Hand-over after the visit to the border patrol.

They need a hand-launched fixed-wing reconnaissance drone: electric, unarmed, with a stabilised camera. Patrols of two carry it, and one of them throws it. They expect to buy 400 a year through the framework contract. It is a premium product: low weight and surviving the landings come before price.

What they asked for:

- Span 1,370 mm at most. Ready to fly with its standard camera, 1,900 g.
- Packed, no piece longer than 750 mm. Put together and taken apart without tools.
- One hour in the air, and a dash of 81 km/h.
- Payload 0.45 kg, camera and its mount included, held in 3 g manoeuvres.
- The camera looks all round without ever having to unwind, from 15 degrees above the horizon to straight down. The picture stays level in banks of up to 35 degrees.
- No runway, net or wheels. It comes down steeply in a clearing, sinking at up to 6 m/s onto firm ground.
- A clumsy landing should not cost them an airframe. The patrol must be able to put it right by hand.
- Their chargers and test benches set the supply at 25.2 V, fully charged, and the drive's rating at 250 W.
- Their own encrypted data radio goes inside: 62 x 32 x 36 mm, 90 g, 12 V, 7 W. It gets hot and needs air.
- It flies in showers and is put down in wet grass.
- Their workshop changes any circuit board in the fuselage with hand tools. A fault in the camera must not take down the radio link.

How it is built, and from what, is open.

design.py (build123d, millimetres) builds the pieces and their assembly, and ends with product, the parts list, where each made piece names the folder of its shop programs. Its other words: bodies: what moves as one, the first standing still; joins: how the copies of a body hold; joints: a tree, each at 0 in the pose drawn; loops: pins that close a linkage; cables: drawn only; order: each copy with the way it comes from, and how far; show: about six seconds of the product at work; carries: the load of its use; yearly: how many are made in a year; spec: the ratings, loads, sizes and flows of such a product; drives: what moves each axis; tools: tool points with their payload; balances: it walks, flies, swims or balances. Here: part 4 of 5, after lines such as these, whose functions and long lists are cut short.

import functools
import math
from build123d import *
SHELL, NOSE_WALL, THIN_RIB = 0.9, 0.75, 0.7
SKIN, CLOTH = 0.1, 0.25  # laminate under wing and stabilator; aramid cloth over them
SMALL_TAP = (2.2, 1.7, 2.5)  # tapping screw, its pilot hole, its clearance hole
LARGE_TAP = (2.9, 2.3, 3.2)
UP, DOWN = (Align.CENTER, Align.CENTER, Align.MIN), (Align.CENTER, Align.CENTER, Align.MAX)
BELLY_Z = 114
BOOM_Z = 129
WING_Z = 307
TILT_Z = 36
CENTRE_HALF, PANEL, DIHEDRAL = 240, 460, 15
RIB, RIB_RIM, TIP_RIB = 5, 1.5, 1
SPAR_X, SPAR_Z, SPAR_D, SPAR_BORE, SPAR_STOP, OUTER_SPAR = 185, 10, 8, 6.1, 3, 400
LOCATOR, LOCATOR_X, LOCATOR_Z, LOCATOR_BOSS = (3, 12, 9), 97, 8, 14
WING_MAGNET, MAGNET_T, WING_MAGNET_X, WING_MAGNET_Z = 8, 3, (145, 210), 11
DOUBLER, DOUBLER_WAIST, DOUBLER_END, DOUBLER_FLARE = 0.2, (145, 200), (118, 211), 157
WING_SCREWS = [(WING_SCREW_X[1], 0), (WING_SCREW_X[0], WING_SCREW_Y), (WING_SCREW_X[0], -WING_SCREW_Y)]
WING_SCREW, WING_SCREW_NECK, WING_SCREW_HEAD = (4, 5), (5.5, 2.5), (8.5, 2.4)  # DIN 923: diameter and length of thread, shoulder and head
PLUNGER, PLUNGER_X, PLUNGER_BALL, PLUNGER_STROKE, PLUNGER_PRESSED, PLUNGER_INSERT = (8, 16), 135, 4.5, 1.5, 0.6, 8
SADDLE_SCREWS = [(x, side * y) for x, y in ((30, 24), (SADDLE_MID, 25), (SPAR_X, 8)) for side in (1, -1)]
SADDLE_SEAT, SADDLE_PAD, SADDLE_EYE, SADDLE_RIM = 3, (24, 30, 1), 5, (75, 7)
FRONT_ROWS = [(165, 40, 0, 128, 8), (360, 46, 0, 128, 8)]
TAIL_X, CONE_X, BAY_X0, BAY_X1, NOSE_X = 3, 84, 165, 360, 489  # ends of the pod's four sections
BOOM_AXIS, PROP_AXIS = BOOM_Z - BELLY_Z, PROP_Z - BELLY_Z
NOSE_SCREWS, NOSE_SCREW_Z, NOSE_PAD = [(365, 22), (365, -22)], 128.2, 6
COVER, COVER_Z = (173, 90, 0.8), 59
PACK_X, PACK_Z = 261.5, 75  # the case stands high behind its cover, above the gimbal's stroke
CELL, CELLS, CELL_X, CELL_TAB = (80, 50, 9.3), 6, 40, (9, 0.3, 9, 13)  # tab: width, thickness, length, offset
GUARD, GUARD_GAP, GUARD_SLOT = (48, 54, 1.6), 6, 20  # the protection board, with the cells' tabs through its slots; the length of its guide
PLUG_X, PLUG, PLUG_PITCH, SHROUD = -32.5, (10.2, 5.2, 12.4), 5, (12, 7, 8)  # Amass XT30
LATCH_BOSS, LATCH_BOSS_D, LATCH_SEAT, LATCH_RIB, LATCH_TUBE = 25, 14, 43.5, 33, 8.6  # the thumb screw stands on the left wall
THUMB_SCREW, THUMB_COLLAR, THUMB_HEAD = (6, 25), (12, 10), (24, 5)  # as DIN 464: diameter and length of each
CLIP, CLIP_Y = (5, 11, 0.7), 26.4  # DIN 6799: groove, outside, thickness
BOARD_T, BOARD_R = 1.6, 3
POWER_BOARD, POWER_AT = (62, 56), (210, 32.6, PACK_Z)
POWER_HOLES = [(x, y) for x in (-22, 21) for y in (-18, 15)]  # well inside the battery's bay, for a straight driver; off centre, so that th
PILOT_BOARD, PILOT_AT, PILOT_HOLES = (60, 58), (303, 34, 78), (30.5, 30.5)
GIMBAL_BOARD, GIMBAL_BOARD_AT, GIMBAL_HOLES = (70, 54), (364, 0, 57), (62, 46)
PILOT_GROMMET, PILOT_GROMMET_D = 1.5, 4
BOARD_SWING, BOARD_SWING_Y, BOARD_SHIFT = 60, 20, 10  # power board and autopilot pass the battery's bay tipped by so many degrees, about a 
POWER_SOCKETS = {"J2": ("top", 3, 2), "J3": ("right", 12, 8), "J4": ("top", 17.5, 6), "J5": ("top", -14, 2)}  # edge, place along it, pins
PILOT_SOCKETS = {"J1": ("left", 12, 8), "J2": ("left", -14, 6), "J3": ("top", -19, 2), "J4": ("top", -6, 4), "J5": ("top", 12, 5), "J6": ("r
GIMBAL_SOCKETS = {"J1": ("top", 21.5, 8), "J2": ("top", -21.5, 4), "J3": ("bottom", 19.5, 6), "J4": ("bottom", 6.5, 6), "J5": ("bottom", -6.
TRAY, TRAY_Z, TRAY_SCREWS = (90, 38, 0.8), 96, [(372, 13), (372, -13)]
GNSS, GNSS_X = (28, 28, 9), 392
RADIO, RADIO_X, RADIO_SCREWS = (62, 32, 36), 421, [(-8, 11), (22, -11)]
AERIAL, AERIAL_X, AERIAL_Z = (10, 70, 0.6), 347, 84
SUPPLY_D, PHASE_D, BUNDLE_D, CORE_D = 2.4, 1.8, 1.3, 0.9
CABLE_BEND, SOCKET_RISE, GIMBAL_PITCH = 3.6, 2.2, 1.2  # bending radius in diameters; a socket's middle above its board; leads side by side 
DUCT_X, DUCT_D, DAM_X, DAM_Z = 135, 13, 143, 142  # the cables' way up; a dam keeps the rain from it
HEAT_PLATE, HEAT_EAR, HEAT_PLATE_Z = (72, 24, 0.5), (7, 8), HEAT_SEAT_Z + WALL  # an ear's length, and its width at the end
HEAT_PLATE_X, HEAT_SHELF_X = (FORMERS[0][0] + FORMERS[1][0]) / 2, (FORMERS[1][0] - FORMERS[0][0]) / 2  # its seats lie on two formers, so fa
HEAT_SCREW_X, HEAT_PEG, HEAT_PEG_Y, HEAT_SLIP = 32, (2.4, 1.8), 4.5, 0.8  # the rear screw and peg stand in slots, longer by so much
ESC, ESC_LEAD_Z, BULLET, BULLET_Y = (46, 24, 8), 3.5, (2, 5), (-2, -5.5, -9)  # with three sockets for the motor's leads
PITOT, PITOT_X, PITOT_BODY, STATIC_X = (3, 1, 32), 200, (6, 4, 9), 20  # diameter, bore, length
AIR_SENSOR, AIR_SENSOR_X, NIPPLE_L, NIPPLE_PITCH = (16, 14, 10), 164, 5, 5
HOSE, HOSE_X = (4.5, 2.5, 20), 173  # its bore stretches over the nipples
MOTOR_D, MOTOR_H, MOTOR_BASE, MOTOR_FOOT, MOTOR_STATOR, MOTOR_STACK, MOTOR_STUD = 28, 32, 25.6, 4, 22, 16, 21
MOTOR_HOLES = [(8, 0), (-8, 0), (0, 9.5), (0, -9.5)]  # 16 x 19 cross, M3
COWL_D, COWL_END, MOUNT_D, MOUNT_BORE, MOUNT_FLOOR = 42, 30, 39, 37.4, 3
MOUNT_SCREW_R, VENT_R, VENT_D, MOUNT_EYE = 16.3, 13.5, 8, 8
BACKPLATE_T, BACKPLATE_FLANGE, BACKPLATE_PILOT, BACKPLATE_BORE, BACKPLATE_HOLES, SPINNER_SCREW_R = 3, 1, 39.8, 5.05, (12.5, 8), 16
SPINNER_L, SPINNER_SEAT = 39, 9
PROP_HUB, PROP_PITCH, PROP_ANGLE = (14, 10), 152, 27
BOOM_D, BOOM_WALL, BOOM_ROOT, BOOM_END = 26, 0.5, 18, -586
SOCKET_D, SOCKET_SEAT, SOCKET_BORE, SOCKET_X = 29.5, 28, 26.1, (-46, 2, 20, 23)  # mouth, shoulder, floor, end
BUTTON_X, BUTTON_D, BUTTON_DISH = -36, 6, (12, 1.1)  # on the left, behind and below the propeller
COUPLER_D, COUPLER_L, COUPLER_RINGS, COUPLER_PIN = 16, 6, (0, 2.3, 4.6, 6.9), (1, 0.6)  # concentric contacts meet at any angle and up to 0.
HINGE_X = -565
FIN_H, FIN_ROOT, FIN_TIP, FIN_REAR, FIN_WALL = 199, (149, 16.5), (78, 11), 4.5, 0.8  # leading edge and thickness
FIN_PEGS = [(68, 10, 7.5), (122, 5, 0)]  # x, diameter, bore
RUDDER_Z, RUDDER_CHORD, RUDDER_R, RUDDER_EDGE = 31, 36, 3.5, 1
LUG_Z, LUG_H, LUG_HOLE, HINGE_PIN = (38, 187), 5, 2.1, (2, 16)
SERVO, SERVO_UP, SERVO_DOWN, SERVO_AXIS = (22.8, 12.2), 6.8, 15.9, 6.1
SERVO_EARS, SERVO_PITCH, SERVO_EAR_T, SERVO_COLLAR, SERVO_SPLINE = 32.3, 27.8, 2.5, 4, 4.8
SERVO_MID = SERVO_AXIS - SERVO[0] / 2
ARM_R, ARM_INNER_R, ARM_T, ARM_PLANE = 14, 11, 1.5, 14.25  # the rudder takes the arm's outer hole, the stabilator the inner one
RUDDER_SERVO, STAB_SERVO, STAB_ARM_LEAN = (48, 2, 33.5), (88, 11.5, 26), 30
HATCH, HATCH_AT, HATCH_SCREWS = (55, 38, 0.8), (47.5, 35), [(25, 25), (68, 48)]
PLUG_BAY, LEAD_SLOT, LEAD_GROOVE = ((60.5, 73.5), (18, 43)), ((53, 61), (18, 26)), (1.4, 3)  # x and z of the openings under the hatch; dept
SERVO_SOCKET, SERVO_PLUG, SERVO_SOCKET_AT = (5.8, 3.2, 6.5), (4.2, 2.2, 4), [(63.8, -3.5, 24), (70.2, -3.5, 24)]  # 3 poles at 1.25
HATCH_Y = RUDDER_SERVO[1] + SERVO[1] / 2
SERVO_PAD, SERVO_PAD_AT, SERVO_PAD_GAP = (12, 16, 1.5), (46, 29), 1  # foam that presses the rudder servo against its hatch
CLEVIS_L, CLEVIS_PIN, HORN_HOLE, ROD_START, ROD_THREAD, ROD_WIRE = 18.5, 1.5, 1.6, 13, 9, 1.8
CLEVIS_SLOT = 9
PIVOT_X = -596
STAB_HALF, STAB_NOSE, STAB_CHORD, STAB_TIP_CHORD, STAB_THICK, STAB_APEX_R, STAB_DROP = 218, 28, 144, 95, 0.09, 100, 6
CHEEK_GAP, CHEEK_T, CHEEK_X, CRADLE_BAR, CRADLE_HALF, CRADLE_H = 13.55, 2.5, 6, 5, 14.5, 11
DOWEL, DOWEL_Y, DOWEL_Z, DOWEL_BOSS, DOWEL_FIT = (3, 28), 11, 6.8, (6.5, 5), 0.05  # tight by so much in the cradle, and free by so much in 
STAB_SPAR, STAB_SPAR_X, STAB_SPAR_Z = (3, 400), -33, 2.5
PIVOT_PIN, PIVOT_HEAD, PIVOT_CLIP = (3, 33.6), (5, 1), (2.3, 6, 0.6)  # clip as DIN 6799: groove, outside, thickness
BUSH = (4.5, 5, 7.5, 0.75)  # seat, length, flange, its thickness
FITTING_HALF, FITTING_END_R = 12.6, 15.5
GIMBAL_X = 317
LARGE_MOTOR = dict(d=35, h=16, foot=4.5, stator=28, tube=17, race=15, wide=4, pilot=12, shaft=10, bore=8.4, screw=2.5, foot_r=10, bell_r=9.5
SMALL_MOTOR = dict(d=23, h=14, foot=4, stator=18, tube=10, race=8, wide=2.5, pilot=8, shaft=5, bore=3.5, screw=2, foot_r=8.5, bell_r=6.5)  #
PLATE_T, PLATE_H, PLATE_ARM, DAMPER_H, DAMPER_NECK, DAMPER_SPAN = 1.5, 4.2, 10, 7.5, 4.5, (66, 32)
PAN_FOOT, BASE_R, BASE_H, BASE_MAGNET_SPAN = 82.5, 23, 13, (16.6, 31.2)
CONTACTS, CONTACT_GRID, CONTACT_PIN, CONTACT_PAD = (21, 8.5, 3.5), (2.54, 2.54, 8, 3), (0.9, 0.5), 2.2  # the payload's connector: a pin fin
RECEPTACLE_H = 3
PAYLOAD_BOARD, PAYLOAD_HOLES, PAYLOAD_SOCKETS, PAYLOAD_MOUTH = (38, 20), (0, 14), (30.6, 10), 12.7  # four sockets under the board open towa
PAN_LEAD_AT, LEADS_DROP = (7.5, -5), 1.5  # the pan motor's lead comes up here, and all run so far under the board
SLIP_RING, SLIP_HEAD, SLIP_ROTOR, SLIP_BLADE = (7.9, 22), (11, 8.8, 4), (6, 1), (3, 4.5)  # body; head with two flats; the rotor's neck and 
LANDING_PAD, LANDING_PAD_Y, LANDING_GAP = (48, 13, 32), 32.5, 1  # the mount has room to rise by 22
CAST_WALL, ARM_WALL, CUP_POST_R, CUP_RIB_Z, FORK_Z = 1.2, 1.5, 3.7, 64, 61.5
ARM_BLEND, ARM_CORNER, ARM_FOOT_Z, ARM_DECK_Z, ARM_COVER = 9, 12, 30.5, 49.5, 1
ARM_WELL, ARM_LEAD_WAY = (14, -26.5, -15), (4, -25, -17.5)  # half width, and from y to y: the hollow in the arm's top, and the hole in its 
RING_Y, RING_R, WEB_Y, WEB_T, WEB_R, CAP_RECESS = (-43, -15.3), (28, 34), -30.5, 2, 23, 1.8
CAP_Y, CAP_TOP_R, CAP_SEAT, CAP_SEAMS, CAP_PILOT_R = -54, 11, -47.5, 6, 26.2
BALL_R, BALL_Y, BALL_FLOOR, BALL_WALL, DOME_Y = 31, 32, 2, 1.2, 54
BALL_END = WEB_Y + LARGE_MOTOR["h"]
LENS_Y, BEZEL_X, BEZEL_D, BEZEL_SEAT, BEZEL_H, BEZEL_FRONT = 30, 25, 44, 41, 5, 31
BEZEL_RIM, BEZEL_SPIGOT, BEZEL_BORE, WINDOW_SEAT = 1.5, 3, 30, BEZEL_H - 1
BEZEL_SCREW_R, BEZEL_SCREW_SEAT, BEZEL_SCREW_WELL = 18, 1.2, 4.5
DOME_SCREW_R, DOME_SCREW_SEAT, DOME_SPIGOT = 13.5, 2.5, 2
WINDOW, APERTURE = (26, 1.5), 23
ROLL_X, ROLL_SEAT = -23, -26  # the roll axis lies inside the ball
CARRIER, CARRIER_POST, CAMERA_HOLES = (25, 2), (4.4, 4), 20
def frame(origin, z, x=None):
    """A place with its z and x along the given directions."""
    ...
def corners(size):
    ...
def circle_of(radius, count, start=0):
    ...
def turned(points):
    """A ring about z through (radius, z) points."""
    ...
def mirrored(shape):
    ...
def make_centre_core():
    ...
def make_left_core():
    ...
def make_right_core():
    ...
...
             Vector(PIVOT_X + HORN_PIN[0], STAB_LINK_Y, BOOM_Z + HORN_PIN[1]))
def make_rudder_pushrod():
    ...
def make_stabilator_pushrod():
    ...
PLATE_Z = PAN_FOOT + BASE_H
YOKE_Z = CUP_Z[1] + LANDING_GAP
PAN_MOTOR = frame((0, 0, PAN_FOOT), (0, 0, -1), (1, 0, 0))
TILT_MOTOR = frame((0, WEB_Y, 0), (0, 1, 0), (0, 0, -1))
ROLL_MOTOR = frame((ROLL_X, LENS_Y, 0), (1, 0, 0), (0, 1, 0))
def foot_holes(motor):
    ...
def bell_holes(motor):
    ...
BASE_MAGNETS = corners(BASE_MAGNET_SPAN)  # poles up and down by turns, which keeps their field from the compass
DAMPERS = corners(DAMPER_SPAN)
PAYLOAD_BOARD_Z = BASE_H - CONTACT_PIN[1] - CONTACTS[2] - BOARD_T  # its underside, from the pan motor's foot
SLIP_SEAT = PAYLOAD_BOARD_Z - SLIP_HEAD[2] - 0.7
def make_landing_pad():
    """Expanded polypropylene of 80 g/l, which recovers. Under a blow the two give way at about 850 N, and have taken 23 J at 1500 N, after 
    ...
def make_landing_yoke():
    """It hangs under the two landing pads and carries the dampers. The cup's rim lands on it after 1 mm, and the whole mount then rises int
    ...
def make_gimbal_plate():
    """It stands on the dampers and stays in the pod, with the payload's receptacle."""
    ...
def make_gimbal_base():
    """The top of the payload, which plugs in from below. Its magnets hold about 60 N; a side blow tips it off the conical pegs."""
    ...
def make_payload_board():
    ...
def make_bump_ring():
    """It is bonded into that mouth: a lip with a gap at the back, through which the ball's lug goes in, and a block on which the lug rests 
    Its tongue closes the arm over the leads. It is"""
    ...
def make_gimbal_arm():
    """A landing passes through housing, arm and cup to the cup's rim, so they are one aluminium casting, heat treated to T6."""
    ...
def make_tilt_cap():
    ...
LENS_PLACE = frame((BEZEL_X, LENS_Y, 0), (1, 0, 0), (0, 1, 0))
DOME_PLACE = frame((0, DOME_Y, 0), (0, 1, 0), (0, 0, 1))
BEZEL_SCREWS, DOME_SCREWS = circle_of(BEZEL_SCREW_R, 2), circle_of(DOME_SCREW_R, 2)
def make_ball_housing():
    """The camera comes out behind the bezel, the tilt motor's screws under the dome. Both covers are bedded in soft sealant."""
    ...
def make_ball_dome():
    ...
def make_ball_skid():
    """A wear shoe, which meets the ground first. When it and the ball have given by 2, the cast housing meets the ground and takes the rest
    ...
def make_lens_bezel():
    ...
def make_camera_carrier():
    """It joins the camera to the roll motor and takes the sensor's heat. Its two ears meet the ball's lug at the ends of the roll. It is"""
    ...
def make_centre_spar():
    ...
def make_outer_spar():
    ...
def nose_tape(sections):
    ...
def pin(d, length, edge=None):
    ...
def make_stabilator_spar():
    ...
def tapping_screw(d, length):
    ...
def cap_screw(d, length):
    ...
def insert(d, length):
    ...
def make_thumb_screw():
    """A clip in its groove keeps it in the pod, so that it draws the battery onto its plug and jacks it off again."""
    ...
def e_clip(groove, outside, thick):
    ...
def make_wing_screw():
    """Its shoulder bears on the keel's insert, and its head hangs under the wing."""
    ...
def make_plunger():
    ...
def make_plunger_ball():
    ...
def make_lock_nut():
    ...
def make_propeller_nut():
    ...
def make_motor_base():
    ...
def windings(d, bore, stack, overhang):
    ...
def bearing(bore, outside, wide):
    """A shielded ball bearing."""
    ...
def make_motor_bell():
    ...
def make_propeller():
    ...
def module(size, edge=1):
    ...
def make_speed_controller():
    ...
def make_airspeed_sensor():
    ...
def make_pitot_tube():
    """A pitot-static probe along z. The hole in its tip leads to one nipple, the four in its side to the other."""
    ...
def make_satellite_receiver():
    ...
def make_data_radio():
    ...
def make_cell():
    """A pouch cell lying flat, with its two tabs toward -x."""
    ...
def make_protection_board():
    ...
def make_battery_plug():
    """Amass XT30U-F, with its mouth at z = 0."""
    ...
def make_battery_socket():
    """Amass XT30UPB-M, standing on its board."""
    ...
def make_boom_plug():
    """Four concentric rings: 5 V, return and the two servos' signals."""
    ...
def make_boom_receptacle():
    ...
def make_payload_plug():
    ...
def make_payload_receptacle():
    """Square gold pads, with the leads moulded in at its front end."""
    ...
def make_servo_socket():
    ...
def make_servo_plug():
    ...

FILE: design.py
def make_snap_button():
    wide, thick, long = 8, 0.5, 42
    seat = math.sqrt(BOOM_BORE**2 - wide**2) / 2 - 0.05  # the leaf's edges bear on the bore
    z, flat = seat - thick / 2, BUTTON_D / 2 + 2
    with BuildPart() as clip:
        with BuildSketch(Plane.XZ):
            with BuildLine():
                FilletPolyline((flat, z), (-flat, z), (flat - long, 2.4), (flat - long, -2.4), (-flat, -z), (flat, -z), radius=1.8)
            trace(line_width=thick)
        extrude(amount=wide / 2, both=True)
        with Locations((0, 0, z)):
            Cylinder(BUTTON_D / 2, BOOM_D / 2 + 3.2 - z, align=UP)
        fillet(clip.faces().sort_by(Axis.Z)[-1].edges(), 1.5)
    return clip.part


def make_servo_case():
    with BuildPart() as case:
        with Locations((SERVO_MID, 0, -SERVO_DOWN)):
            add(module((*SERVO, SERVO_UP + SERVO_DOWN), 0.6))
        with Locations((SERVO_MID, 0)):
            add(module((SERVO_EARS, SERVO[1], SERVO_EAR_T)))
            with GridLocations(SERVO_PITCH, 0, 2, 1):
                Cylinder(1.15, SERVO_EAR_T, align=UP, mode=Mode.SUBTRACT)
        with Locations((0, 0, SERVO_UP)):
            Cylinder(5.8, SERVO_COLLAR, align=UP)
            with Locations((-6.6, 0)):
                Cylinder(2.8, SERVO_COLLAR, align=UP)
        with Locations((0, 0, SERVO_UP + SERVO_COLLAR)):
            Hole(SERVO_SPLINE / 2 + 0.05, 2)
    return case.part


def make_servo_output():
    """The output shaft with its arm, which is screwed onto the spline."""
    collar, top = SERVO_UP + SERVO_COLLAR, ARM_PLANE + ARM_T / 2
    with BuildPart() as output:
        add(turned([(0, collar - 1.95), (SERVO_SPLINE / 2, collar - 1.95), (SERVO_SPLINE / 2, collar + 0.5), (3.6, collar + 0.5), (3.6, top), (1.8, top), (1.5, top + 1), (0, top + 1)]))
        with BuildSketch(Plane.XY.offset(top - ARM_T)):
            Polygon((2.8, 0), (2.1, ARM_R), (-2.1, ARM_R), (-2.8, 0), align=None)
            with Locations((0, ARM_R)):
                Circle(2.1)
            with Locations((0, ARM_R), (0, ARM_INNER_R)):
                Circle(CLEVIS_PIN / 2 + 0.03, mode=Mode.SUBTRACT)
        extrude(amount=ARM_T)
    return output.part


def make_clevis():
    with BuildPart() as clevis:
        with BuildSketch():
            with Locations(((CLEVIS_SLOT + 1) / 2, 0)):
                SlotCenterToCenter(CLEVIS_SLOT + 1, 4.2)
        extrude(amount=2.4, both=True)
        with Locations(frame((CLEVIS_L, 0, 0), (1, 0, 0))):
            Cylinder(2, 8, align=DOWN)
            Hole(1, 7.5)  # M2
        Box(2 * CLEVIS_SLOT, 5, ARM_T + 0.3, mode=Mode.SUBTRACT)
        Hole(CLEVIS_PIN / 2)
    return clevis.part


def grooved_pin(d, length, plain):
    return turned([(0, 0), (0.4 * d, 0), (d / 2, 0.1 * d), (d / 2, plain), (d / 2 + 0.045, length), (0, length)])


def make_pivot_pin():
    """Its shank is h9. The head lies on one cheek of the cradle, and a clip on the other."""
    (d, length), (head, head_h), (groove, _, thick), span = PIVOT_PIN, PIVOT_HEAD, PIVOT_CLIP, 2 * (CHEEK_GAP + CHEEK_T) + 0.1
    shank = d / 2 - 0.005
    return turned([(0, -length), (shank - 0.3, -length), (shank, 0.3 - length), (shank, -span - thick - 0.04), (groove / 2, -span - thick - 0.04), (groove / 2, -span), (shank, -span), (shank, 0),
                   (head / 2, 0), (head / 2, head_h - 0.3), (head / 2 - 0.3, head_h), (0, head_h)])


def make_pivot_bush():
    seat, length, flange, thick = BUSH
    bore = PIVOT_PIN[0] / 2 + 0.02
    return turned([(bore, thick), (flange / 2, thick), (flange / 2, 0), (seat / 2, 0), (seat / 2, thick + 0.3 - length), (seat / 2 - 0.2, thick - length), (bore, thick - length)])


def make_gimbal_damper():
    neck, top = DAMPER_NECK / 2, DAMPER_H + PLATE_T
    return turned([(1.2, -PLATE_T - 2), (2.6, -PLATE_T - 2), (3.5, -PLATE_T), (neck, -PLATE_T), (neck, 0), (4, 0), (5, 2.5), (5, DAMPER_H - 2.5), (4, DAMPER_H), (neck, DAMPER_H), (neck, top), (3.5, top), (2.6, top + 2), (1.2, top + 2)])


def make_board_grommet():
    top = BOARD_T + PILOT_GROMMET
    return turned([(1.15, -PILOT_GROMMET), (2.8, -PILOT_GROMMET), (2.8, 0), (PILOT_GROMMET_D / 2, 0), (PILOT_GROMMET_D / 2, BOARD_T), (2.8, BOARD_T), (2.8, top), (1.15, top)])


def gimbal_stator(m):
    """The foot with its pilot and the bearing tube."""
    with BuildPart() as stator:
        add(turned([(m["bore"] / 2 + 0.4, -1), (m["pilot"] / 2, -1), (m["pilot"] / 2, 0), (m["d"] / 2, 0), (m["d"] / 2, m["foot"]), (m["tube"] / 2, m["foot"]), (m["tube"] / 2, m["h"] - 4),
                    (m["race"] / 2, m["h"] - 4), (m["race"] / 2, 1), (m["bore"] / 2 + 0.4, 1)]))
        with Locations(foot_holes(m)):
            Cylinder(m["screw"] / 2, m["foot"], align=UP, mode=Mode.SUBTRACT)
    return stator.part


def gimbal_windings(m):
    return windings(m["stator"], m["tube"], m["h"] - m["foot"] - 6.6, 1)


def gimbal_rotor(m):
    """The magnet bell on its hollow shaft."""
    shaft, bore, magnets, deck = m["shaft"] / 2, m["bore"] / 2, m["stator"] / 2 + 0.25, m["h"] - 3.7
    with BuildPart() as rotor:
        add(turned([(bore, 1.2), (shaft, 1.2), (shaft, deck), (magnets, deck), (magnets, m["foot"] + 0.4), (m["d"] / 2, m["foot"] + 0.4), (m["d"] / 2, m["h"] - 0.6), (m["d"] / 2 - 0.6, m["h"]),
                    (shaft, m["h"]), (shaft, m["h"] + 2.2), (bore, m["h"] + 2.2)]))
        with Locations([(x, y, m["h"]) for x, y in bell_holes(m)]):
            Hole(m["screw"] / 2, 3.7)
    return rotor.part


def gimbal_encoder(m):
    """The ring that reads the magnet on the shaft."""
    return tube(m["race"], m["shaft"] + 0.6, 1.2)


def motor_insides(m):
    """Where the windings, the encoder and the two bearings sit."""
    return Pos(0, 0, (m["foot"] + m["h"] - 3.7) / 2), Pos(0, 0, 1), [Pos(0, 0, 2.4), Pos(0, 0, m["h"] - 4 - m["wide"])]


def make_slip_ring():
    """A capsule that hangs in the pan motor's shaft by its head."""
    (d, length), (head, flats, high) = SLIP_RING, SLIP_HEAD
    with BuildPart() as stator:
        with BuildSketch():
            Circle(head / 2)
            Rectangle(head, flats, mode=Mode.INTERSECT)
        extrude(amount=high)
        Cylinder(d / 2, length, align=DOWN)
        Cylinder(SLIP_ROTOR[0] / 2 + 0.05, length, align=DOWN, mode=Mode.SUBTRACT)
    return stator.part


def make_slip_ring_rotor():
    """Its blade lies in the cup's fork, and its leads leave the blade's edge."""
    (d, neck), (thick, long) = SLIP_ROTOR, SLIP_BLADE
    with BuildPart() as rotor:
        with Locations((0, 0, -0.05)):
            Cylinder(d / 2, SLIP_RING[1] + neck + long, align=DOWN)
        with Locations((0, 0, -SLIP_RING[1] - neck)), GridLocations(thick + d, 0, 2, 1):
            Box(d, d, 2 * long, align=DOWN, mode=Mode.SUBTRACT)
    return rotor.part


def make_camera():
    """A board camera with its inertial sensor and an M12 x 0.5 lens."""
    with BuildPart() as camera:
        add(module((CARRIER[0], CARRIER[0], BOARD_T), 2))
        with GridLocations(CAMERA_HOLES, CAMERA_HOLES, 2, 2):
            Hole(1.1)
        add(module((15, 15, 8)))
        add(turned([(0, 8), (7, 8), (7, 14), (6, 14), (6, 19), (8.5, 21), (8.5, 28), (6.5, 28), (6.5, 27), (0, 27)]))
    return camera.part


# ======== Places in the aircraft
POD, WING, TAIL, PIVOT, GIMBAL = Pos(0, 0, BELLY_Z), Pos(0, 0, WING_Z), Pos(HINGE_X, 0, BOOM_Z), Pos(PIVOT_X, 0, BOOM_Z), Pos(GIMBAL_X, 0, TILT_Z)
LEFT_END, RIGHT_END = WING * Pos(0, CENTRE_HALF, 0), WING * Pos(0, -CENTRE_HALF, 0)
LEFT, RIGHT = LEFT_END * Rot(DIHEDRAL, 0, 0), RIGHT_END * Rot(-DIHEDRAL, 0, 0)
OVER = Rot(180, 0, 0)
STAB = PIVOT * Pos(0, 0, -STAB_DROP)
BATTERY = POD * PACK
MOTOR = POD * MOTOR_IN_POD
SHAFT = MOTOR * Rot(0, 0, PROP_ANGLE)
HUB = SHAFT * Pos(0, 0, MOTOR_H + BACKPLATE_T)
SOCKET = frame((0, 0, BOOM_Z), (1, 0, 0), (0, 1, 0))
PAN, TILT, ROLL = GIMBAL * PAN_MOTOR, GIMBAL * TILT_MOTOR, GIMBAL * ROLL_MOTOR
CAMERA = ROLL * Pos(0, 0, SMALL_MOTOR["h"] + CARRIER[1] + CARRIER_POST[1])
PAYLOAD_PLACE = GIMBAL * Pos(0, 0, PAN_FOOT + PAYLOAD_BOARD_Z + BOARD_T) * OVER
SLIP_PLACE = GIMBAL * Pos(0, 0, PAN_FOOT + SLIP_SEAT)
RUDDER_DRIVE, STAB_DRIVE = TAIL * RUDDER_SERVO_PLACE, TAIL * STAB_SERVO_PLACE
RADIO_PLACE = POD * Pos(RADIO_X, 0, TRAY_Z) * OVER
DIPOLE_PLACE = Pos(PACK_X, FLANK_Y, AERIAL_Z) * Rot(0, 0, FLANK_ANGLE) * Pos(AERIAL_X - PACK_X, -SHELL, 0) * RIGHTWARD  # inside the left wall
DIPOLE_FEED = (DIPOLE_PLACE * Pos(0, 0, AERIAL[2])).position


def at_both_joints(x, z):
    y = CENTRE_HALF - z * math.tan(math.radians(DIHEDRAL / 2))
    return [WING * Pos(x, y, z), WING * Pos(x, -y, z) * Rot(0, 0, 180)]


def clevises(link, axis):
    a, b = link
    return [frame(a, axis, b - a), frame(b, axis, a - b)]


def along(link):
    return frame((link[0] + link[1]) / 2, link[0] - link[1])


if __name__ == "__main__":
    rib_a, rib_b, outer_skin, tip_rib, outer_spar, joiner, locator = make_joint_rib_a(), make_joint_rib_b(), make_outer_skin(), make_tip_rib(), make_outer_spar(), make_wing_joiner(), make_locating_pin()
    stab_skin, cell, servo_case, servo_output, clevis, lock_nut, bush = make_stabilator_skin(), make_cell(), make_servo_case(), make_servo_output(), make_clevis(), make_lock_nut(), make_pivot_bush()
    wing_magnet, hinge_pin, clevis_pin = pin(WING_MAGNET, MAGNET_T, 0.2), grooved_pin(*HINGE_PIN, 9.5), grooved_pin(CLEVIS_PIN, 5, 3.3)
    short_tap, long_tap, saddle_screw, wing_screw = tapping_screw(SMALL_TAP[0], 6.5), tapping_screw(SMALL_TAP[0], 9.5), tapping_screw(LARGE_TAP[0], 9.5), make_wing_screw()
    m2x5, m2x6, m2x12, m25x5, m25x6, m25x20, m3x6 = (cap_screw(*size) for size in ((2, 5), (2, 6), (2, 12), (2.5, 5), (2.5, 6), (2.5, 20), (3, 6)))

    insert_m2, insert_m4, damper, grommet, motor_bearing = insert(2, 4), insert(WING_SCREW[0], 6), make_gimbal_damper(), make_board_grommet(), bearing(4, 9, 4)
    stator, coils, rotor, encoder = gimbal_stator(LARGE_MOTOR), gimbal_windings(LARGE_MOTOR), gimbal_rotor(LARGE_MOTOR), gimbal_encoder(LARGE_MOTOR)
    large_bearing, small_bearing = (bearing(m["shaft"], m["race"], m["wide"]) for m in (LARGE_MOTOR, SMALL_MOTOR))
    large_coils, large_encoder, large_races = motor_insides(LARGE_MOTOR)
    small_coils, small_encoder, small_races = motor_insides(SMALL_MOTOR)
    outer_tape, stab_tape, hose, servo_socket, servo_plug = nose_tape(OUTER_PANEL), nose_tape(STAB_PANEL), tube(*HOSE), make_servo_socket(), make_servo_plug()
    landing_pad, dowel, controller_seat = make_landing_pad(), pin(*DOWEL), make_controller_seat()
    links = clevises(RUDDER_LINK, (0, 0, 1)) + clevises(STAB_LINK, (0, 1, 0))
    assembly = Compound(children=[
        POD * make_left_pod_shell(),  # Left pod shell-1
        POD * make_right_pod_shell(),  # Right pod shell-1
        POD * make_belly_pad(),  # Belly pad-1
        POD * make_firewall(),  # Firewall-1
        POD * make_landing_frame(),  # Landing frame-1
        POD * make_front_bulkhead(),  # Front bulkhead-1
        POD * make_nose(),  # Nose-1
        POD * make_nose_baffle(),  # Nose baffle-1
        *[POD * Pos(x, y, NOSE_SCREW_Z) * short_tap for x, y in NOSE_SCREWS],  # Nose screw
        WING * make_wing_saddle(),  # Wing saddle-1
        *[WING * Pos(x, y, -SADDLE_SEAT) * saddle_screw for x, y in SADDLE_SCREWS],  # Saddle screw
        WING * Pos(PLUNGER_X, 0, PLUNGER_Z) * insert(PLUNGER[0], PLUNGER_INSERT),  # Plunger insert-1
        WING * Pos(PLUNGER_X, 0, PLUNGER_Z) * make_plunger(),  # Plunger-1
        WING * Pos(PLUNGER_X, 0, PLUNGER_Z - PLUNGER_PRESSED) * make_plunger_ball(),  # Plunger ball-1
        WING * make_centre_core(),  # Centre core-1
        WING * cloth_place(CENTRE_PANEL) * make_centre_cloth(),  # Centre cloth-1
        WING * nose_tape(CENTRE_PANEL),  # Centre tape-1
        WING * Pos(0, 0, -SKIN) * make_centre_skin(),  # Centre skin-1
        WING * Pos(0, 0, -SKIN - DOUBLER) * make_spar_doubler(),  # Spar doubler-1
        WING * Pos(SPAR_X, SPAR_STOP - CENTRE_HALF, SPAR_Z) * LEFTWARD * make_centre_spar(),  # Centre spar-1
        WING * make_wing_keel(),  # Wing keel-1
        *[WING * Pos(x, y) * OVER * insert_m4 for x, y in WING_SCREWS],  # Keel insert
        *[WING * Pos(x, y) * OVER * wing_screw for x, y in WING_SCREWS],  # Wing screw
        *[place * rib_a for place in (LEFT_END, RIGHT)],  # Joint rib A
        *[place * rib_b for place in (RIGHT_END, LEFT)],  # Joint rib B
        *[place * joiner for place in at_both_joints(SPAR_X, SPAR_Z)],  # Wing joiner
        *[place * locator for place in at_both_joints(LOCATOR_X, LOCATOR_Z)],  # Locating pin
        *[end * MITRE.location * Pos(x, WING_MAGNET_Z, z) * wing_magnet for end, z in ((LEFT_END, 0), (RIGHT, -MAGNET_T), (LEFT_END, -MAGNET_T), (RIGHT, 0)) for x in WING_MAGNET_X],  # Wing magnet
        LEFT * make_left_core(),  # Left core-1
        RIGHT * make_right_core(),  # Right core-1
        LEFT * cloth_place(OUTER_PANEL) * make_left_cloth(),  # Left cloth-1
        RIGHT * cloth_place(OUTER_PANEL, -1) * make_right_cloth(),  # Right cloth-1
        LEFT * outer_tape,  # Left tape-1
        RIGHT * mirrored(outer_tape),  # Right tape-1
        *[place * outer_skin for place in (LEFT * Pos(0, 0, -SKIN), RIGHT * OVER)],  # Outer skin
        *[place * outer_spar for place in (LEFT * Pos(SPAR_X, SPAR_STOP, SPAR_Z) * LEFTWARD, RIGHT * Pos(SPAR_X, -SPAR_STOP, SPAR_Z) * RIGHTWARD)],  # Outer spar
        *[place * tip_rib for place in (LEFT * Pos(0, PANEL - TIP_RIB, 0), RIGHT * Pos(0, -PANEL, 0))],  # Tip rib
        BATTERY * make_battery_case(),  # Battery case-1
        POD * COVER_PLACE * Pos(0, 0, -COVER[2]) * make_battery_cover(),  # Battery cover-1
        *[BATTERY * Pos(CELL_X, y, 0) * RIGHTWARD * cell for y in CELL_Y],  # Cell
        BATTERY * frame((GUARD_X, sum(CELL_Y) / CELLS, 0), (-1, 0, 0), (0, 0, 1)) * make_protection_board(),  # Protection board-1
        BATTERY * PLUG_SEAT * make_plug_carrier(),  # Plug carrier-1
        BATTERY * Pos(PLUG_X, PLUG_Y, 0) * RIGHTWARD * make_battery_plug(),  # Battery plug-1
        BATTERY * Pos(0, LATCH_BOSS, 0) * LEFTWARD * insert(THUMB_SCREW[0], 6),  # Battery insert-1
        BATTERY * Pos(0, LATCH_SEAT, 0) * LEFTWARD * make_thumb_screw(),  # Thumb screw-1
        BATTERY * Pos(0, CLIP_Y - CLIP[2], 0) * LEFTWARD * e_clip(*CLIP),  # Battery clip-1
        POD * POWER_PLACE * make_power_board(),  # Power board-1
        BATTERY * Pos(PLUG_X, POWER_AT[1] - BOARD_T, 0) * RIGHTWARD * make_battery_socket(),  # Battery socket-1
        POD * PILOT_PLACE * make_autopilot_board(),  # Autopilot board-1
        POD * GIMBAL_BOARD_PLACE * make_gimbal_board(),  # Gimbal board-1
        *[POD * place * Pos(x, y, BOARD_T) * short_tap for place, holes in ((POWER_PLACE, POWER_HOLES), (GIMBAL_BOARD_PLACE, corners(GIMBAL_HOLES))) for x, y in holes],  # Board screw
        *[POD * PILOT_PLACE * Pos(x, y) * grommet for x, y in corners(PILOT_HOLES)],  # Board grommet
        *[POD * PILOT_PLACE * Pos(x, y, BOARD_T + PILOT_GROMMET) * long_tap for x, y in corners(PILOT_HOLES)],  # Autopilot screw
        POD * Pos(0, 0, TRAY_Z) * make_nose_tray(),  # Nose tray-1
        *[POD * Pos(x, y, TRAY_Z + TRAY[2]) * short_tap for x, y in TRAY_SCREWS],  # Tray screw
        POD * Pos(GNSS_X, 0, TRAY_Z + TRAY[2]) * make_satellite_receiver(),  # Satellite receiver-1
        RADIO_PLACE * make_data_radio(),  # Data radio-1
        *[POD * Pos(RADIO_X + x, y, TRAY_Z + TRAY[2]) * m2x5 for x, y in RADIO_SCREWS],  # Radio screw
        POD * DIPOLE_PLACE * module(AERIAL),  # Dipole-1
        *[POD * Pos(HEAT_PLATE_X, 0, HEAT_PLATE_Z) * Rot(0, 0, angle) * Pos(HEAT_SCREW_X, 0, 0) * controller_seat for angle in (180, 0)],  # Controller seat
        POD * Pos(HEAT_PLATE_X, 0, HEAT_PLATE_Z) * make_heat_plate(),  # Heat plate-1
        *[POD * Pos(HEAT_PLATE_X + k * HEAT_SCREW_X, 0, HEAT_PLATE_Z + HEAT_PLATE[2]) * short_tap for k in (-1, 1)],  # Heat plate screw
        POD * Pos(HEAT_PLATE_X, 0, HEAT_PLATE_Z + HEAT_PLATE[2]) * make_speed_controller(),  # Speed controller-1
        POD * Pos(AIR_SENSOR_X, 0, PROP_AXIS - AIR_SENSOR[2] / 2) * make_airspeed_sensor(),  # Airspeed sensor-1
        *[POD * frame((HOSE_X, 0, PROP_AXIS + k * NIPPLE_PITCH / 2), (1, 0, 0)) * hose for k in (1, -1)],  # Pitot hose
        POD * frame((PITOT_X, 0, PROP_AXIS), (1, 0, 0), (0, 0, 1)) * make_pitot_tube(),  # Pitot tube-1
        MOTOR * make_motor_mount(),  # Motor mount-1
        *[MOTOR * Pos(x, y, -MOUNT_FLOOR) * insert_m2 for x, y in circle_of(MOUNT_SCREW_R, 4)],  # Mount insert
        *[MOTOR * Pos(x, y) * m2x6 for x, y in circle_of(MOUNT_SCREW_R, 4)],  # Mount screw
        MOTOR * make_motor_base(),  # Motor base-1
        MOTOR * Pos(0, 0, (MOTOR_FOOT + MOTOR_H - 3) / 2) * windings(MOTOR_STATOR, 11, MOTOR_STACK, 3),  # Motor windings-1
        *[MOTOR * Pos(0, 0, z) * motor_bearing for z in (0.5, MOTOR_H - 8)],  # Motor bearing
        SHAFT * make_motor_bell(),  # Motor bell-1
        *[MOTOR * Pos(x, y, -MOUNT_FLOOR) * OVER * m3x6 for x, y in MOTOR_HOLES],  # Motor screw
        SHAFT * Pos(0, 0, MOTOR_H) * make_spinner_backplate(),  # Spinner backplate-1
        HUB * make_propeller(),  # Propeller-1
        HUB * Pos(0, 0, PROP_HUB[1]) * tube(10, 5.3, 1),  # Propeller washer-1
        HUB * Pos(0, 0, PROP_HUB[1] + 1) * make_propeller_nut(),  # Propeller nut-1
        HUB * make_spinner(),  # Spinner-1
        *[HUB * Pos(x, y, SPINNER_SEAT) * m2x12 for x, y in circle_of(SPINNER_SCREW_R, 2, 90)],  # Spinner screw
        SOCKET * make_boom_socket(),  # Boom socket-1
        SOCKET * Pos(0, 0, SOCKET_X[2]) * make_boom_receptacle(),  # Boom receptacle-1
        Pos(0, 0, BOOM_Z) * make_boom(),  # Boom-1
        SOCKET * Pos(0, 0, BOOM_ROOT) * make_boom_bung(),  # Boom bung-1
        SOCKET * Pos(0, 0, SOCKET_X[2] - COUPLER_PIN[1]) * make_boom_plug(),  # Boom plug-1
        Pos(BUTTON_X, 0, BOOM_Z) * LEFTWARD * make_snap_button(),  # Snap button-1
        TAIL * make_fin(),  # Fin-1
        TAIL * make_rudder(),  # Rudder-1
        *[TAIL * place * hinge_pin for place in (Pos(0, 0, RUDDER_Z + HINGE_PIN[1]) * OVER, Pos(0, 0, FIN_H - HINGE_PIN[1]))],  # Hinge pin
        *[place * servo_case for place in (RUDDER_DRIVE, STAB_DRIVE)],  # Servo
        *[place * servo_output for place in (RUDDER_DRIVE, STAB_DRIVE * Rot(0, 0, -STAB_ARM_LEAN))],  # Servo arm
        *[STAB_DRIVE * Pos(SERVO_MID + k * SERVO_PITCH / 2, 0, SERVO_EAR_T) * long_tap for k in (-1, 1)],  # Servo screw
        *[TAIL * Pos(at) * servo_socket for at in SERVO_SOCKET_AT],  # Servo socket
        *[TAIL * Pos(at) * servo_plug for at in SERVO_SOCKET_AT],  # Servo plug
        TAIL * SERVO_PAD_PLACE * module(SERVO_PAD),  # Servo pad-1
        TAIL * Pos(0, HATCH_Y + HATCH[2], 0) * RIGHTWARD * make_servo_hatch(),  # Servo hatch-1
        *[TAIL * Pos(x, HATCH_Y + HATCH[2], z) * LEFTWARD * short_tap for x, z in HATCH_SCREWS],  # Hatch screw
        along(RUDDER_LINK) * make_rudder_pushrod(),  # Rudder pushrod-1
        along(STAB_LINK) * make_stabilator_pushrod(),  # Stabilator pushrod-1
        *[place * clevis for place in links],  # Clevis
        *[place * Pos(0, 0, -2.5) * clevis_pin for place in links],  # Clevis pin
        *[place * frame((CLEVIS_L, 0, 0), (1, 0, 0), (0, 1, 0)) * lock_nut for place in links],  # Lock nut
        PIVOT * make_tail_fitting(),  # Tail fitting-1
        *[PIVOT * side * Pos(0, 0, FITTING_HALF) * bush for side in (LEFTWARD, RIGHTWARD)],  # Pivot bush
        PIVOT * RIGHTWARD * Pos(0, 0, CHEEK_GAP + CHEEK_T) * make_pivot_pin(),  # Pivot pin-1
        PIVOT * frame((0, CHEEK_GAP + CHEEK_T + 0.1, 0), (0, 1, 0), (0, 0, 1)) * e_clip(*PIVOT_CLIP),  # Pivot clip-1
        PIVOT * make_stabilator_cradle(),  # Stabilator cradle-1
        STAB * make_stabilator_core(),  # Stabilator core-1
        *[place * stab_skin for place in (STAB * Pos(0, 0, -SKIN), STAB * OVER)],  # Stabilator skin
        STAB * cloth_place(STAB_PANEL) * make_left_stabilator_cloth(),  # Left stabilator cloth-1
        STAB * cloth_place(STAB_PANEL, -1) * make_right_stabilator_cloth(),  # Right stabilator cloth-1
        STAB * stab_tape,  # Left stabilator tape-1
        STAB * mirrored(stab_tape),  # Right stabilator tape-1
        STAB * make_stabilator_root(),  # Stabilator root-1
        STAB * Pos(STAB_SPAR_X, -STAB_SPAR[1] / 2, STAB_SPAR_Z) * LEFTWARD * make_stabilator_spar(),  # Stabilator spar-1
        *[STAB * place * dowel for place in DOWEL_PLACES],  # Stabilator dowel
        GIMBAL * Pos(0, 0, PLATE_Z) * make_gimbal_plate(),  # Gimbal plate-1
        *[GIMBAL * Pos(x, y, PLATE_Z - DAMPER_H) * damper for x, y in DAMPERS],  # Gimbal damper
        GIMBAL * Pos(0, 0, YOKE_Z) * make_landing_yoke(),  # Landing yoke-1
        *[POD * Pos(GIMBAL_X, side * LANDING_PAD_Y + LANDING_PAD[1] / 2, SILL_Z[0] - LANDING_PAD[2] / 2) * RIGHTWARD * landing_pad for side in (1, -1)],  # Landing pad
        GIMBAL * Pos(0, 0, PLATE_Z) * make_payload_receptacle(),  # Payload receptacle-1
        *[GIMBAL * Pos(x, y, z) * wing_magnet for z in (PLATE_Z, PLATE_Z - MAGNET_T) for x, y in BASE_MAGNETS],  # Payload magnet
        GIMBAL * Pos(0, 0, PAN_FOOT) * make_gimbal_base(),  # Gimbal base-1
        GIMBAL * Pos(0, 0, PLATE_Z) * make_payload_plug(),  # Payload plug-1
        PAYLOAD_PLACE * make_payload_board(),  # Payload board-1
        SLIP_PLACE * make_slip_ring(),  # Slip ring-1
        SLIP_PLACE * make_slip_ring_rotor(),  # Slip ring rotor-1
        *[PAYLOAD_PLACE * Pos(x, y) * OVER * short_tap for x, y in corners(PAYLOAD_HOLES)],  # Payload screw
        *[place * stator for place in (PAN, TILT)],  # Gimbal stator
        *[place * large_coils * coils for place in (PAN, TILT)],  # Gimbal windings
        *[place * large_encoder * encoder for place in (PAN, TILT)],  # Gimbal encoder
        *[place * race * large_bearing for place in (PAN, TILT) for race in large_races],  # Gimbal bearing
        *[place * rotor for place in (PAN, TILT)],  # Gimbal rotor
        *[PAN * Pos(x, y, -PLATE_T) * OVER * m25x5 for x, y in foot_holes(LARGE_MOTOR)],  # Pan motor screw
        GIMBAL * make_gimbal_arm(),  # Gimbal arm-1
        GIMBAL * make_bump_ring(),  # Bump ring-1
        *[PAN * Pos(x, y, LARGE_MOTOR["h"] + 3) * m25x6 for x, y in bell_holes(LARGE_MOTOR)],  # Arm screw
        GIMBAL * make_tilt_cap(),  # Tilt cap-1
        *[TILT * Pos(x, y, CAP_SEAT - WEB_Y) * OVER * m25x20 for x, y in foot_holes(LARGE_MOTOR)],  # Cap screw
        GIMBAL * make_ball_housing(),  # Ball housing-1
        *[TILT * Pos(x, y, LARGE_MOTOR["h"] + BALL_FLOOR) * m25x5 for x, y in bell_holes(LARGE_MOTOR)],  # Housing screw
        GIMBAL * make_ball_dome(),  # Ball dome-1
        *[GIMBAL * DOME_PLACE * Pos(x, y, DOME_SCREW_SEAT) * long_tap for x, y in DOME_SCREWS],  # Dome screw
        GIMBAL * make_ball_skid(),  # Ball skid-1
        GIMBAL * LENS_PLACE * make_lens_bezel(),  # Lens bezel-1
        *[GIMBAL * LENS_PLACE * Pos(x, y, BEZEL_SCREW_SEAT) * long_tap for x, y in BEZEL_SCREWS],  # Bezel screw
        GIMBAL * LENS_PLACE * Pos(0, 0, WINDOW_SEAT - WINDOW[1]) * pin(*WINDOW, 0.1),  # Window-1
        ROLL * gimbal_stator(SMALL_MOTOR),  # Roll stator-1
        ROLL * small_coils * gimbal_windings(SMALL_MOTOR),  # Roll windings-1
        ROLL * small_encoder * gimbal_encoder(SMALL_MOTOR),  # Roll encoder-1
        *[ROLL * race * small_bearing for race in small_races],  # Roll bearing
        ROLL * gimbal_rotor(SMALL_MOTOR),  # Roll rotor-1
        *[ROLL * Pos(x, y, ROLL_SEAT - ROLL_X) * OVER * m2x6 for x, y in foot_holes(SMALL_MOTOR)],  # Roll motor screw
        ROLL * Pos(0, 0, SMALL_MOTOR["h"]) * make_camera_carrier(),  # Camera carrier-1
        *[ROLL * Pos(x, y, SMALL_MOTOR["h"] + CARRIER[1]) * m2x5 for x, y in bell_holes(SMALL_MOTOR)],  # Carrier screw
        CAMERA * make_camera(),  # Camera-1
        *[CAMERA * Pos(x, y, BOARD_T) * m2x5 for x, y in corners((CAMERA_HOLES, CAMERA_HOLES))],  # Camera screw
    ])


def copies(name, *numbers):
    return [f"{name}-{n}" for n in numbers or (1,)]


def ones(*names):
    return [f"{name}-1" for name in names]


def point(place, x=0, y=0, z=0):
    return [round(v, 3) for v in (place * Pos(x, y, z)).position]


def made(material, finish, *names):
    return {name: {"folder": name.lower().replace(" ", "_"), "material": material, "finish": finish} for name in names}


def standard(size, *names):
    return {name: {"bought": size} for name in names}


def unit(name, material, finish, grams, **more):
    return {"bought": name, "material": material, "finish": finish, "grams": grams, **more}

def tapped(d, pitch, holes, start, end):
    return [{"male": False, "d": d, "pitch": pitch, "from": [x, y, start], "to": [x, y, end]} for x, y in holes]


def stud(d, pitch, start, end):
    return [{"male": True, "d": d, "pitch": pitch, "from": [0, 0, start], "to": [0, 0, end]}]


def gimbal_motor(prefix, name, m, pitch, grams):
    return {f"{prefix} stator": unit(name, "aluminium", "black anodised", grams[0], threads=tapped(m["screw"], pitch, foot_holes(m), 0, m["foot"])),
            f"{prefix} windings": unit(name, "copper on silicon steel", "copper", grams[1]),
            f"{prefix} encoder": unit(name, "circuit board", "green plastic", grams[2]),
            f"{prefix} bearing": unit(name, "bearing steel", "steel", grams[3]),
            f"{prefix} rotor": unit(name, "aluminium and steel", "black anodised", grams[4], threads=tapped(m["screw"], pitch, bell_holes(m), m["h"], m["h"] - 3.7))}


def joined(how, host, *others):
    return [[other, host, how] for other in others]


def put(names, way=None, travel=None, **more):
    return {"put": [names] if isinstance(names, str) else names, **({"from": list(way), "travel": travel} if way else {}), **more}


def through_the_bay(name, at, size):
    """A board's way between its posts and the outside, with the battery out."""
    return put(name, path=[[BOARD_SHIFT, 0, 0], [0, -2 * FRONT_ROWS[1][1], 0]], turn={"at": point(POD, at[0], BOARD_SWING_Y, at[2] - size[1] / 2), "axis": FORE, "angle": BOARD_SWING})


def group(name, *steps):
    return {"group": name, "steps": list(steps)}


def hinge(name, on, moves, at, axis, limits=None):
    return {"name": name, "type": "hinge", "on": on, "moves": moves, "at": list(at), "axis": list(axis), **({"range": list(limits)} if limits else {})}


def cable(d, colours, *legs, flat=False):
    """Leads side by side, through corners that are rounded to their bending radius. Each leg is a body, a place and corners in that place."""
    way = [(body, (place * Pos(corner)).position) for body, place, *leg in legs for corner in leg]
    runs = [(b[1] - a[1]).normalized() for a, b in zip(way, way[1:])]
    across = runs[0].cross(Vector(0, 0, 1) if flat else Vector(0, 1, 0) if abs(runs[0].Y) < 0.5 else Vector(1, 0, 0)).normalized()
    through, spread = [(*way[0], runs[0], across)], (len(colours) - 1) / 2
    for (body, corner), before, after in zip(way[1:], runs, runs[1:]):
        angle = before.get_angle(after)
        reach = (CABLE_BEND + spread) * d * math.tan(math.radians(angle) / 2)
        through.append((body, corner - before * reach, before, across))
        if angle > 1:
            across = across.rotate(Axis((0, 0, 0), before.cross(after)), angle)
            through.append((body, corner + after * reach, after, across))
    through.append((*way[-1], runs[-1], across))
    return [{"d": d, "finish": f"{colour} rubber", "through": [[body, point(Pos(at + side * (k - spread) * d)), point(Pos(run))] for body, at, run, side in through]} for k, colour in enumerate(colours)]


def in_pod(d, colours, *way):
    return cable(d, colours, ("airframe", POD, *way))


def mouths(place, size, sockets):
    """Where each socket's cable leaves a board, in the pod."""
    return {name: (place * Pos(*socket_at(size, edge, along), BOARD_T + SOCKET_RISE)).position for name, (edge, along, _) in sockets.items()}


def moved(at, x=None, y=None, z=None):
    return Vector(at.X if x is None else x, at.Y if y is None else y, at.Z if z is None else z)


POWER, PILOT, DRIVER = mouths(POWER_PLACE, POWER_BOARD, POWER_SOCKETS), mouths(PILOT_PLACE, PILOT_BOARD, PILOT_SOCKETS), mouths(GIMBAL_BOARD_PLACE, GIMBAL_BOARD, GIMBAL_SOCKETS)
ESC_FRONT, ESC_REAR, ESC_Z, RADIO_Z = HEAT_PLATE_X + ESC[0] / 2, HEAT_PLATE_X - ESC[0] / 2, HEAT_PLATE_Z + HEAT_PLATE[2] + ESC_LEAD_Z, TRAY_Z - 5
POLES, PAIR, DATA, SERVO_CORES = (("red", 1), ("black", -1)), ("red", "black"), ("white", "grey"), ("brown", "red", "orange")
LEADS_Z = PAN_FOOT + PAYLOAD_BOARD_Z - LEADS_DROP
MOTOR_LEADS, CAMERA_LEADS = ("black", "grey"), ("red", "blue")  # of a motor's leads one holds the three phases, the other the encoder's cores, AWG 32 each


def up_the_duct(start, lane, x, y):
    """From a board's top edge, aft under the pod's roof and up into the pylon."""
    return start, moved(start, z=lane), (BAY_X0 + 10, y, lane), (DUCT_X + x, y, lane)


def into_radio(x, y, lane):
    """Through the front bulkhead, down beside the tray and into the radio's side."""
    side = math.copysign(1, y)
    return (BAY_X1 - 2, y, lane), (x - 14, y, lane), (x, y + 3 * side, RADIO_Z), (x, side * RADIO[1] / 2, RADIO_Z)


def motor_lead(k, colour):
    vent, start = MOTOR_IN_POD * Rot(0, 0, 45), Vector(ESC_REAR, BULLET_Y[k + 1], ESC_Z)
    return cable(PHASE_D, [colour], ("airframe", POD, start, moved(start, x=ESC_REAR - 12)), ("airframe", POD * vent, (VENT_R + 2, -PHASE_D * k, -16), (VENT_R + 2, -PHASE_D * k, 2.8), (8.9, -PHASE_D * k, 2.8)))


def boom_lead(side, socket):
    """From the boom's plug past the snap button, along the boom and up the fin's hollow peg. It is fished through before the tail fitting closes the boom."""
    root, peg, (x, y, z) = SOCKET_X[2] - COUPLER_PIN[1] - COUPLER_L, FIN_PEGS[0][0], socket
    way = [(at, 0, side * off) for at, off in ((root, 2.5), (root - 6, 2.5), (BUTTON_X + 12, 7.5), (BUTTON_X - 50, 7.5))] + [(BUTTON_X - 90, side, 0)]
    return cable(CORE_D, SERVO_CORES, ("airframe", Pos(0, 0, BOOM_Z), *way), ("airframe", TAIL, (peg, side, 0), (peg, side, BOOM_D / 2 + 1), (x, y, z - 3), socket))


def servo_lead(servo, socket):
    """The servo's own lead, in a loop under the hatch."""
    end, (x, y, z), loop, near = (servo * Pos(SERVO_AXIS, 0, 4 - SERVO_DOWN)).position, socket, PLUG_BAY[1][1] - 5, HATCH_Y - 3
    return cable(CORE_D, SERVO_CORES, ("airframe", TAIL, (x, y, z + SERVO_SOCKET[2] + 1), (x, y, loop), (x, near, loop), (x, near, end.Z), end))


def to_payload(name, k):
    """From the gimbal board to the payload's receptacle, k places from its middle, in a bight that lets the mount rise."""
    start, low, y, z = DRIVER[name], 12, k * GIMBAL_PITCH, PLATE_Z + RECEPTACLE_H - 0.6
    return ("airframe", POD, start, moved(start, z=low), (BAY_X1 - 3, start.Y / 3, low)), ("airframe", GIMBAL, (BASE_R + 7, y, z), (CONTACTS[0] / 2, y, z))


def payload_mouth(i, j):
    return i * PAYLOAD_MOUTH, j * PAYLOAD_SOCKETS[1] / 2, LEADS_Z


def to_slip_ring(i, j):
    """From a socket of the payload's board into the slip ring's head."""
    return "airframe", GIMBAL, payload_mouth(i, j), (i * (SLIP_HEAD[0] / 2 - 1), j * 2, LEADS_Z)


def down_the_arm(k):
    """From the slip ring's blade across the cup's floor and down into the arm, k places from the middle."""
    z, y = FORK_Z - 2 + k * GIMBAL_PITCH, sum(ARM_LEAD_WAY[1:]) / 2 - k * GIMBAL_PITCH
    return "gimbal arm", GIMBAL, (0, -SLIP_ROTOR[0] / 2, z), (0, y, z), (0, y, ARM_DECK_Z - 4)


def through_tilt(x):
    return ("gimbal arm", GIMBAL, (x, WEB_Y - 2, 28), (x, WEB_Y - 6.5, 18), (x, WEB_Y - 6.5, 0), (x, WEB_Y - 1, 0)), ("ball", GIMBAL, (x, BALL_END + 4, 0))


# There is no stop button on board: the battery goes in last and comes out first. The speed controller stays off until the autopilot, armed from the ground station, sends it pulses.
# Rails. 25.2 V, 12 A at most: six cells, protection board of 30 A, XT30 and shunt. Behind it are four fuses, so that a fault in one branch leaves the others working:
#   F1, 15 A: speed controller. F2, 2 A: step-down converter for 5 V, 3 A. F3, 2 A: that for the payload's 12 V, which leaves through F5, 2.5 A. F4, 1 A: that for the radio's own 12 V, 0.6 A.
#   3.3 V, 0.3 A: a regulator from 5 V on the autopilot board, and a step-down converter from 12 V on the gimbal board. The camera's 12 V has a fuse of 0.5 A there.
# Propeller motor, 25.2 V, 10 A at full throttle and standing (10,400 rpm, 0.19 N m): speed controller, three leads with bullet plugs; its supply from power J2, its throttle from autopilot J3. It brakes electrically.
# Rudder and stabilator servos, 5 V, 1 A each, with their potentiometers: autopilot J2, the boom's plug, a socket each under the fin's hatch, three cores each.
# Autopilot: 5 V, battery volts and battery current from power J3 to J1. Gyros, accelerometers, compass and barometer are on the board.
# Airspeed sensor: autopilot J4. Satellite receiver: J5. Radio: data on J6, 12 V from power J5, video from gimbal J7, coaxial lead to the dipole.
# Gimbal board: 12 V from power J4 to J1, commands from autopilot J7 to J2. Pan and tilt motors, 12 V, 0.8 A, and roll motor, 0.5 A, each with its encoder:
#   a three-phase driver each, on J3, J4 and J5. Camera and its inertial sensor: J6, through all three hollow shafts. All 24 cores pass the payload's connector.
# The payload's plug is soldered to its board, where each motor and the camera has a keyed socket. The 18 cores of tilt motor, roll motor and camera pass the slip ring, so the pan has no end.
#   The ring's rotor leads are laid down the open arm and spliced to theirs, before the bump ring's tongue closes it.
# The leads of speed controller and airspeed sensor unplug at the boards, in the battery's bay, and their plugs pass the duct.
HARNESS = [
    *[cable(SUPPLY_D, [colour], ("airframe", BATTERY, (GUARD_X - GUARD[2], CELL_Y[3], z), (PLUG_X, CELL_Y[3], z), (PLUG_X, PLUG_Y - PLUG[2] - 4, z))) for colour, z in zip(PAIR, (-PLUG_PITCH / 2, PLUG_PITCH / 2))],
    *[in_pod(SUPPLY_D, [colour], *up_the_duct(POWER["J2"] + (k * PLUG_PITCH / 2, 0, -6), 112 + 1.5 * k, -1, 3.4 * k), (DUCT_X - 1, 3.4 * k, ESC_Z), (ESC_FRONT, 6 * k, ESC_Z)) for colour, k in POLES],
    *[motor_lead(k, colour) for k, colour in ((-1, "red"), (0, "yellow"), (1, "black"))],
    in_pod(CORE_D, DATA, *up_the_duct(PILOT["J3"], 118.5, -4, 0), (DUCT_X - 4, 0, ESC_Z), (ESC_FRONT, 0, ESC_Z)),
    in_pod(BUNDLE_D, DATA, *up_the_duct(PILOT["J4"], 116, 3.5, 0), (DUCT_X + 3.5, 0, PROP_AXIS), (AIR_SENSOR_X - AIR_SENSOR[0] / 2, 0, PROP_AXIS)),
    in_pod(BUNDLE_D, PAIR + DATA, POWER["J3"], POWER["J3"] + (4.5, 0, 0), moved(PILOT["J1"], x=PACK_X - 8), PILOT["J1"]),
    in_pod(CORE_D, 2 * SERVO_CORES, PILOT["J2"], moved(PILOT["J2"], x=PACK_X - 8), moved(PILOT["J2"], x=PACK_X - 8, z=38), (BAY_X0 + 10, 20, 38), (CONE_X - 16, 0, BOOM_AXIS), (SOCKET_X[2] + COUPLER_L + 2, 0, BOOM_AXIS)),
    *map(boom_lead, (1, -1), SERVO_SOCKET_AT),
    *map(servo_lead, (RUDDER_SERVO_PLACE, STAB_SERVO_PLACE), SERVO_SOCKET_AT),
    in_pod(BUNDLE_D, PAIR, POWER["J4"], moved(POWER["J4"], z=109), (PACK_X, 14, 109), (BAY_X1 - 30, 14, 109), moved(DRIVER["J1"], x=BAY_X1 - 8, z=104), moved(DRIVER["J1"], z=104), DRIVER["J1"]),
    in_pod(CORE_D, PAIR, POWER["J5"], moved(POWER["J5"], z=108), (PACK_X - 30, 0, 108), (BAY_X1 - 40, -27, 108), *into_radio(RADIO_X - 20, -27, 108)),
    in_pod(BUNDLE_D, DATA, PILOT["J5"], moved(PILOT["J5"], z=114), (BAY_X1 - 16, 0, 114), (BAY_X1 + 8, 0, TRAY_Z + 4.5), (GNSS_X - GNSS[0] / 2, 0, TRAY_Z + 4.5)),
    in_pod(CORE_D, DATA, PILOT["J6"], moved(PILOT["J6"], x=BAY_X1 - 16), (BAY_X1 - 16, 27, 108), *into_radio(RADIO_X - 20, 27, 108)),
    in_pod(CORE_D, DATA, PILOT["J7"], moved(PILOT["J7"], x=BAY_X1 - 12), (BAY_X1 - 12, 10, PILOT_AT[2]), moved(DRIVER["J2"], x=BAY_X1 - 12, z=103), moved(DRIVER["J2"], z=103), DRIVER["J2"]),
    in_pod(CORE_D, DATA, DRIVER["J7"], moved(DRIVER["J7"], z=RADIO_Z), (RADIO_X - RADIO[0] / 2, 0, RADIO_Z)),
    in_pod(BUNDLE_D, ["black"], DIPOLE_FEED, DIPOLE_FEED - (0, 11, 0), moved(DIPOLE_FEED, y=32, z=104), *into_radio(RADIO_X - 6, 32, 104)),
    *[cable(CORE_D, colours, *to_payload(name, k)) for name, k, colours in (("J3", 1.5, MOTOR_LEADS), ("J4", 0.5, MOTOR_LEADS), ("J5", -0.5, MOTOR_LEADS), ("J6", -1.5, CAMERA_LEADS))],
    cable(CORE_D, MOTOR_LEADS, ("airframe", GIMBAL, payload_mouth(1, -1), (*PAN_LEAD_AT, LEADS_Z), (*PAN_LEAD_AT, PAN_FOOT)), flat=True),
    *[cable(CORE_D, colours, to_slip_ring(i, j), flat=True) for i, j, colours in ((1, 1, MOTOR_LEADS), (-1, 1, MOTOR_LEADS), (-1, -1, CAMERA_LEADS))],
    cable(CORE_D, MOTOR_LEADS, down_the_arm(-1), ("gimbal arm", GIMBAL, (0, WEB_Y + 2.2, 28), (0, WEB_Y + 2.2, LARGE_MOTOR["d"] / 2 - 0.5)), flat=True),
    cable(CORE_D, MOTOR_LEADS, down_the_arm(0), *through_tilt(-1), ("ball", GIMBAL, (-1, -3, 0), (ROLL_X + 2, 10, 0), (ROLL_X + 2, LENS_Y - SMALL_MOTOR["d"] / 2, 0)), flat=True),
    cable(CORE_D, CAMERA_LEADS, down_the_arm(1), *through_tilt(1), ("ball", GIMBAL, (1, -3, 0), (-14, 3, 8), (ROLL_X - 5, 14, 3), (ROLL_X - 5.5, LENS_Y, 0), (ROLL_X + 1, LENS_Y, 0)), ("camera", CAMERA, (0, 0, 0)), flat=True),
]

GREY, DYED, DARK, WHITE, BARE = "#c4bfb9 paint", "#c4bfb9 plastic", "#3a3a3c paint", "#dcdcdf paint", "#e8e6e0 plastic"
FORE, AFT, PORT, STARBOARD, ABOVE, BELOW = (1, 0, 0), (-1, 0, 0), (0, 1, 0), (0, -1, 0), (0, 0, 1), (0, 0, -1)
LEFT_OUT, RIGHT_OUT = point(Rot(DIHEDRAL, 0, 0), y=1), point(Rot(-DIHEDRAL, 0, 0), y=-1)
LEFT_UNDER, RIGHT_UNDER = point(Rot(DIHEDRAL, 0, 0), z=-1), point(Rot(-DIHEDRAL, 0, 0), z=-1)
LEFT_MITRE, RIGHT_MITRE = Vector(point(Rot(DIHEDRAL / 2, 0, 0), y=1)), Vector(point(Rot(-DIHEDRAL / 2, 0, 0), y=-1))
STAB_ROD_WAY = (STAB_LINK[0] - STAB_LINK[1]).normalized()
PROP_MOTOR = "brushless outrunner motor 2216, 470 KV, 25.2 V 250 W, shaft M5"
BALL_PLUNGER = "ball plunger M8 x 16, slot, steel, 15 to 30 N"
TAIL_SERVO = "digital micro servo 12 g, metal gears, 5 V 1 A, 0.35 N m, 460 degrees a second"
SLIP_UNIT = "capsule slip ring 7.9 x 22, 18 ways, 1 A, gold contacts, with leads"
PAN_UNIT = ones("Gimbal stator", "Gimbal windings", "Gimbal encoder") + copies("Gimbal bearing", 1, 2)
TILT_UNIT = ["Gimbal stator-2", "Gimbal windings-2", "Gimbal encoder-2"] + copies("Gimbal bearing", 3, 4)
ROLL_UNIT = ones("Roll stator", "Roll windings", "Roll encoder") + copies("Roll bearing", 1, 2)
MOTOR_UNIT = ones("Motor base", "Motor windings", "Motor bell") + copies("Motor bearing", 1, 2)
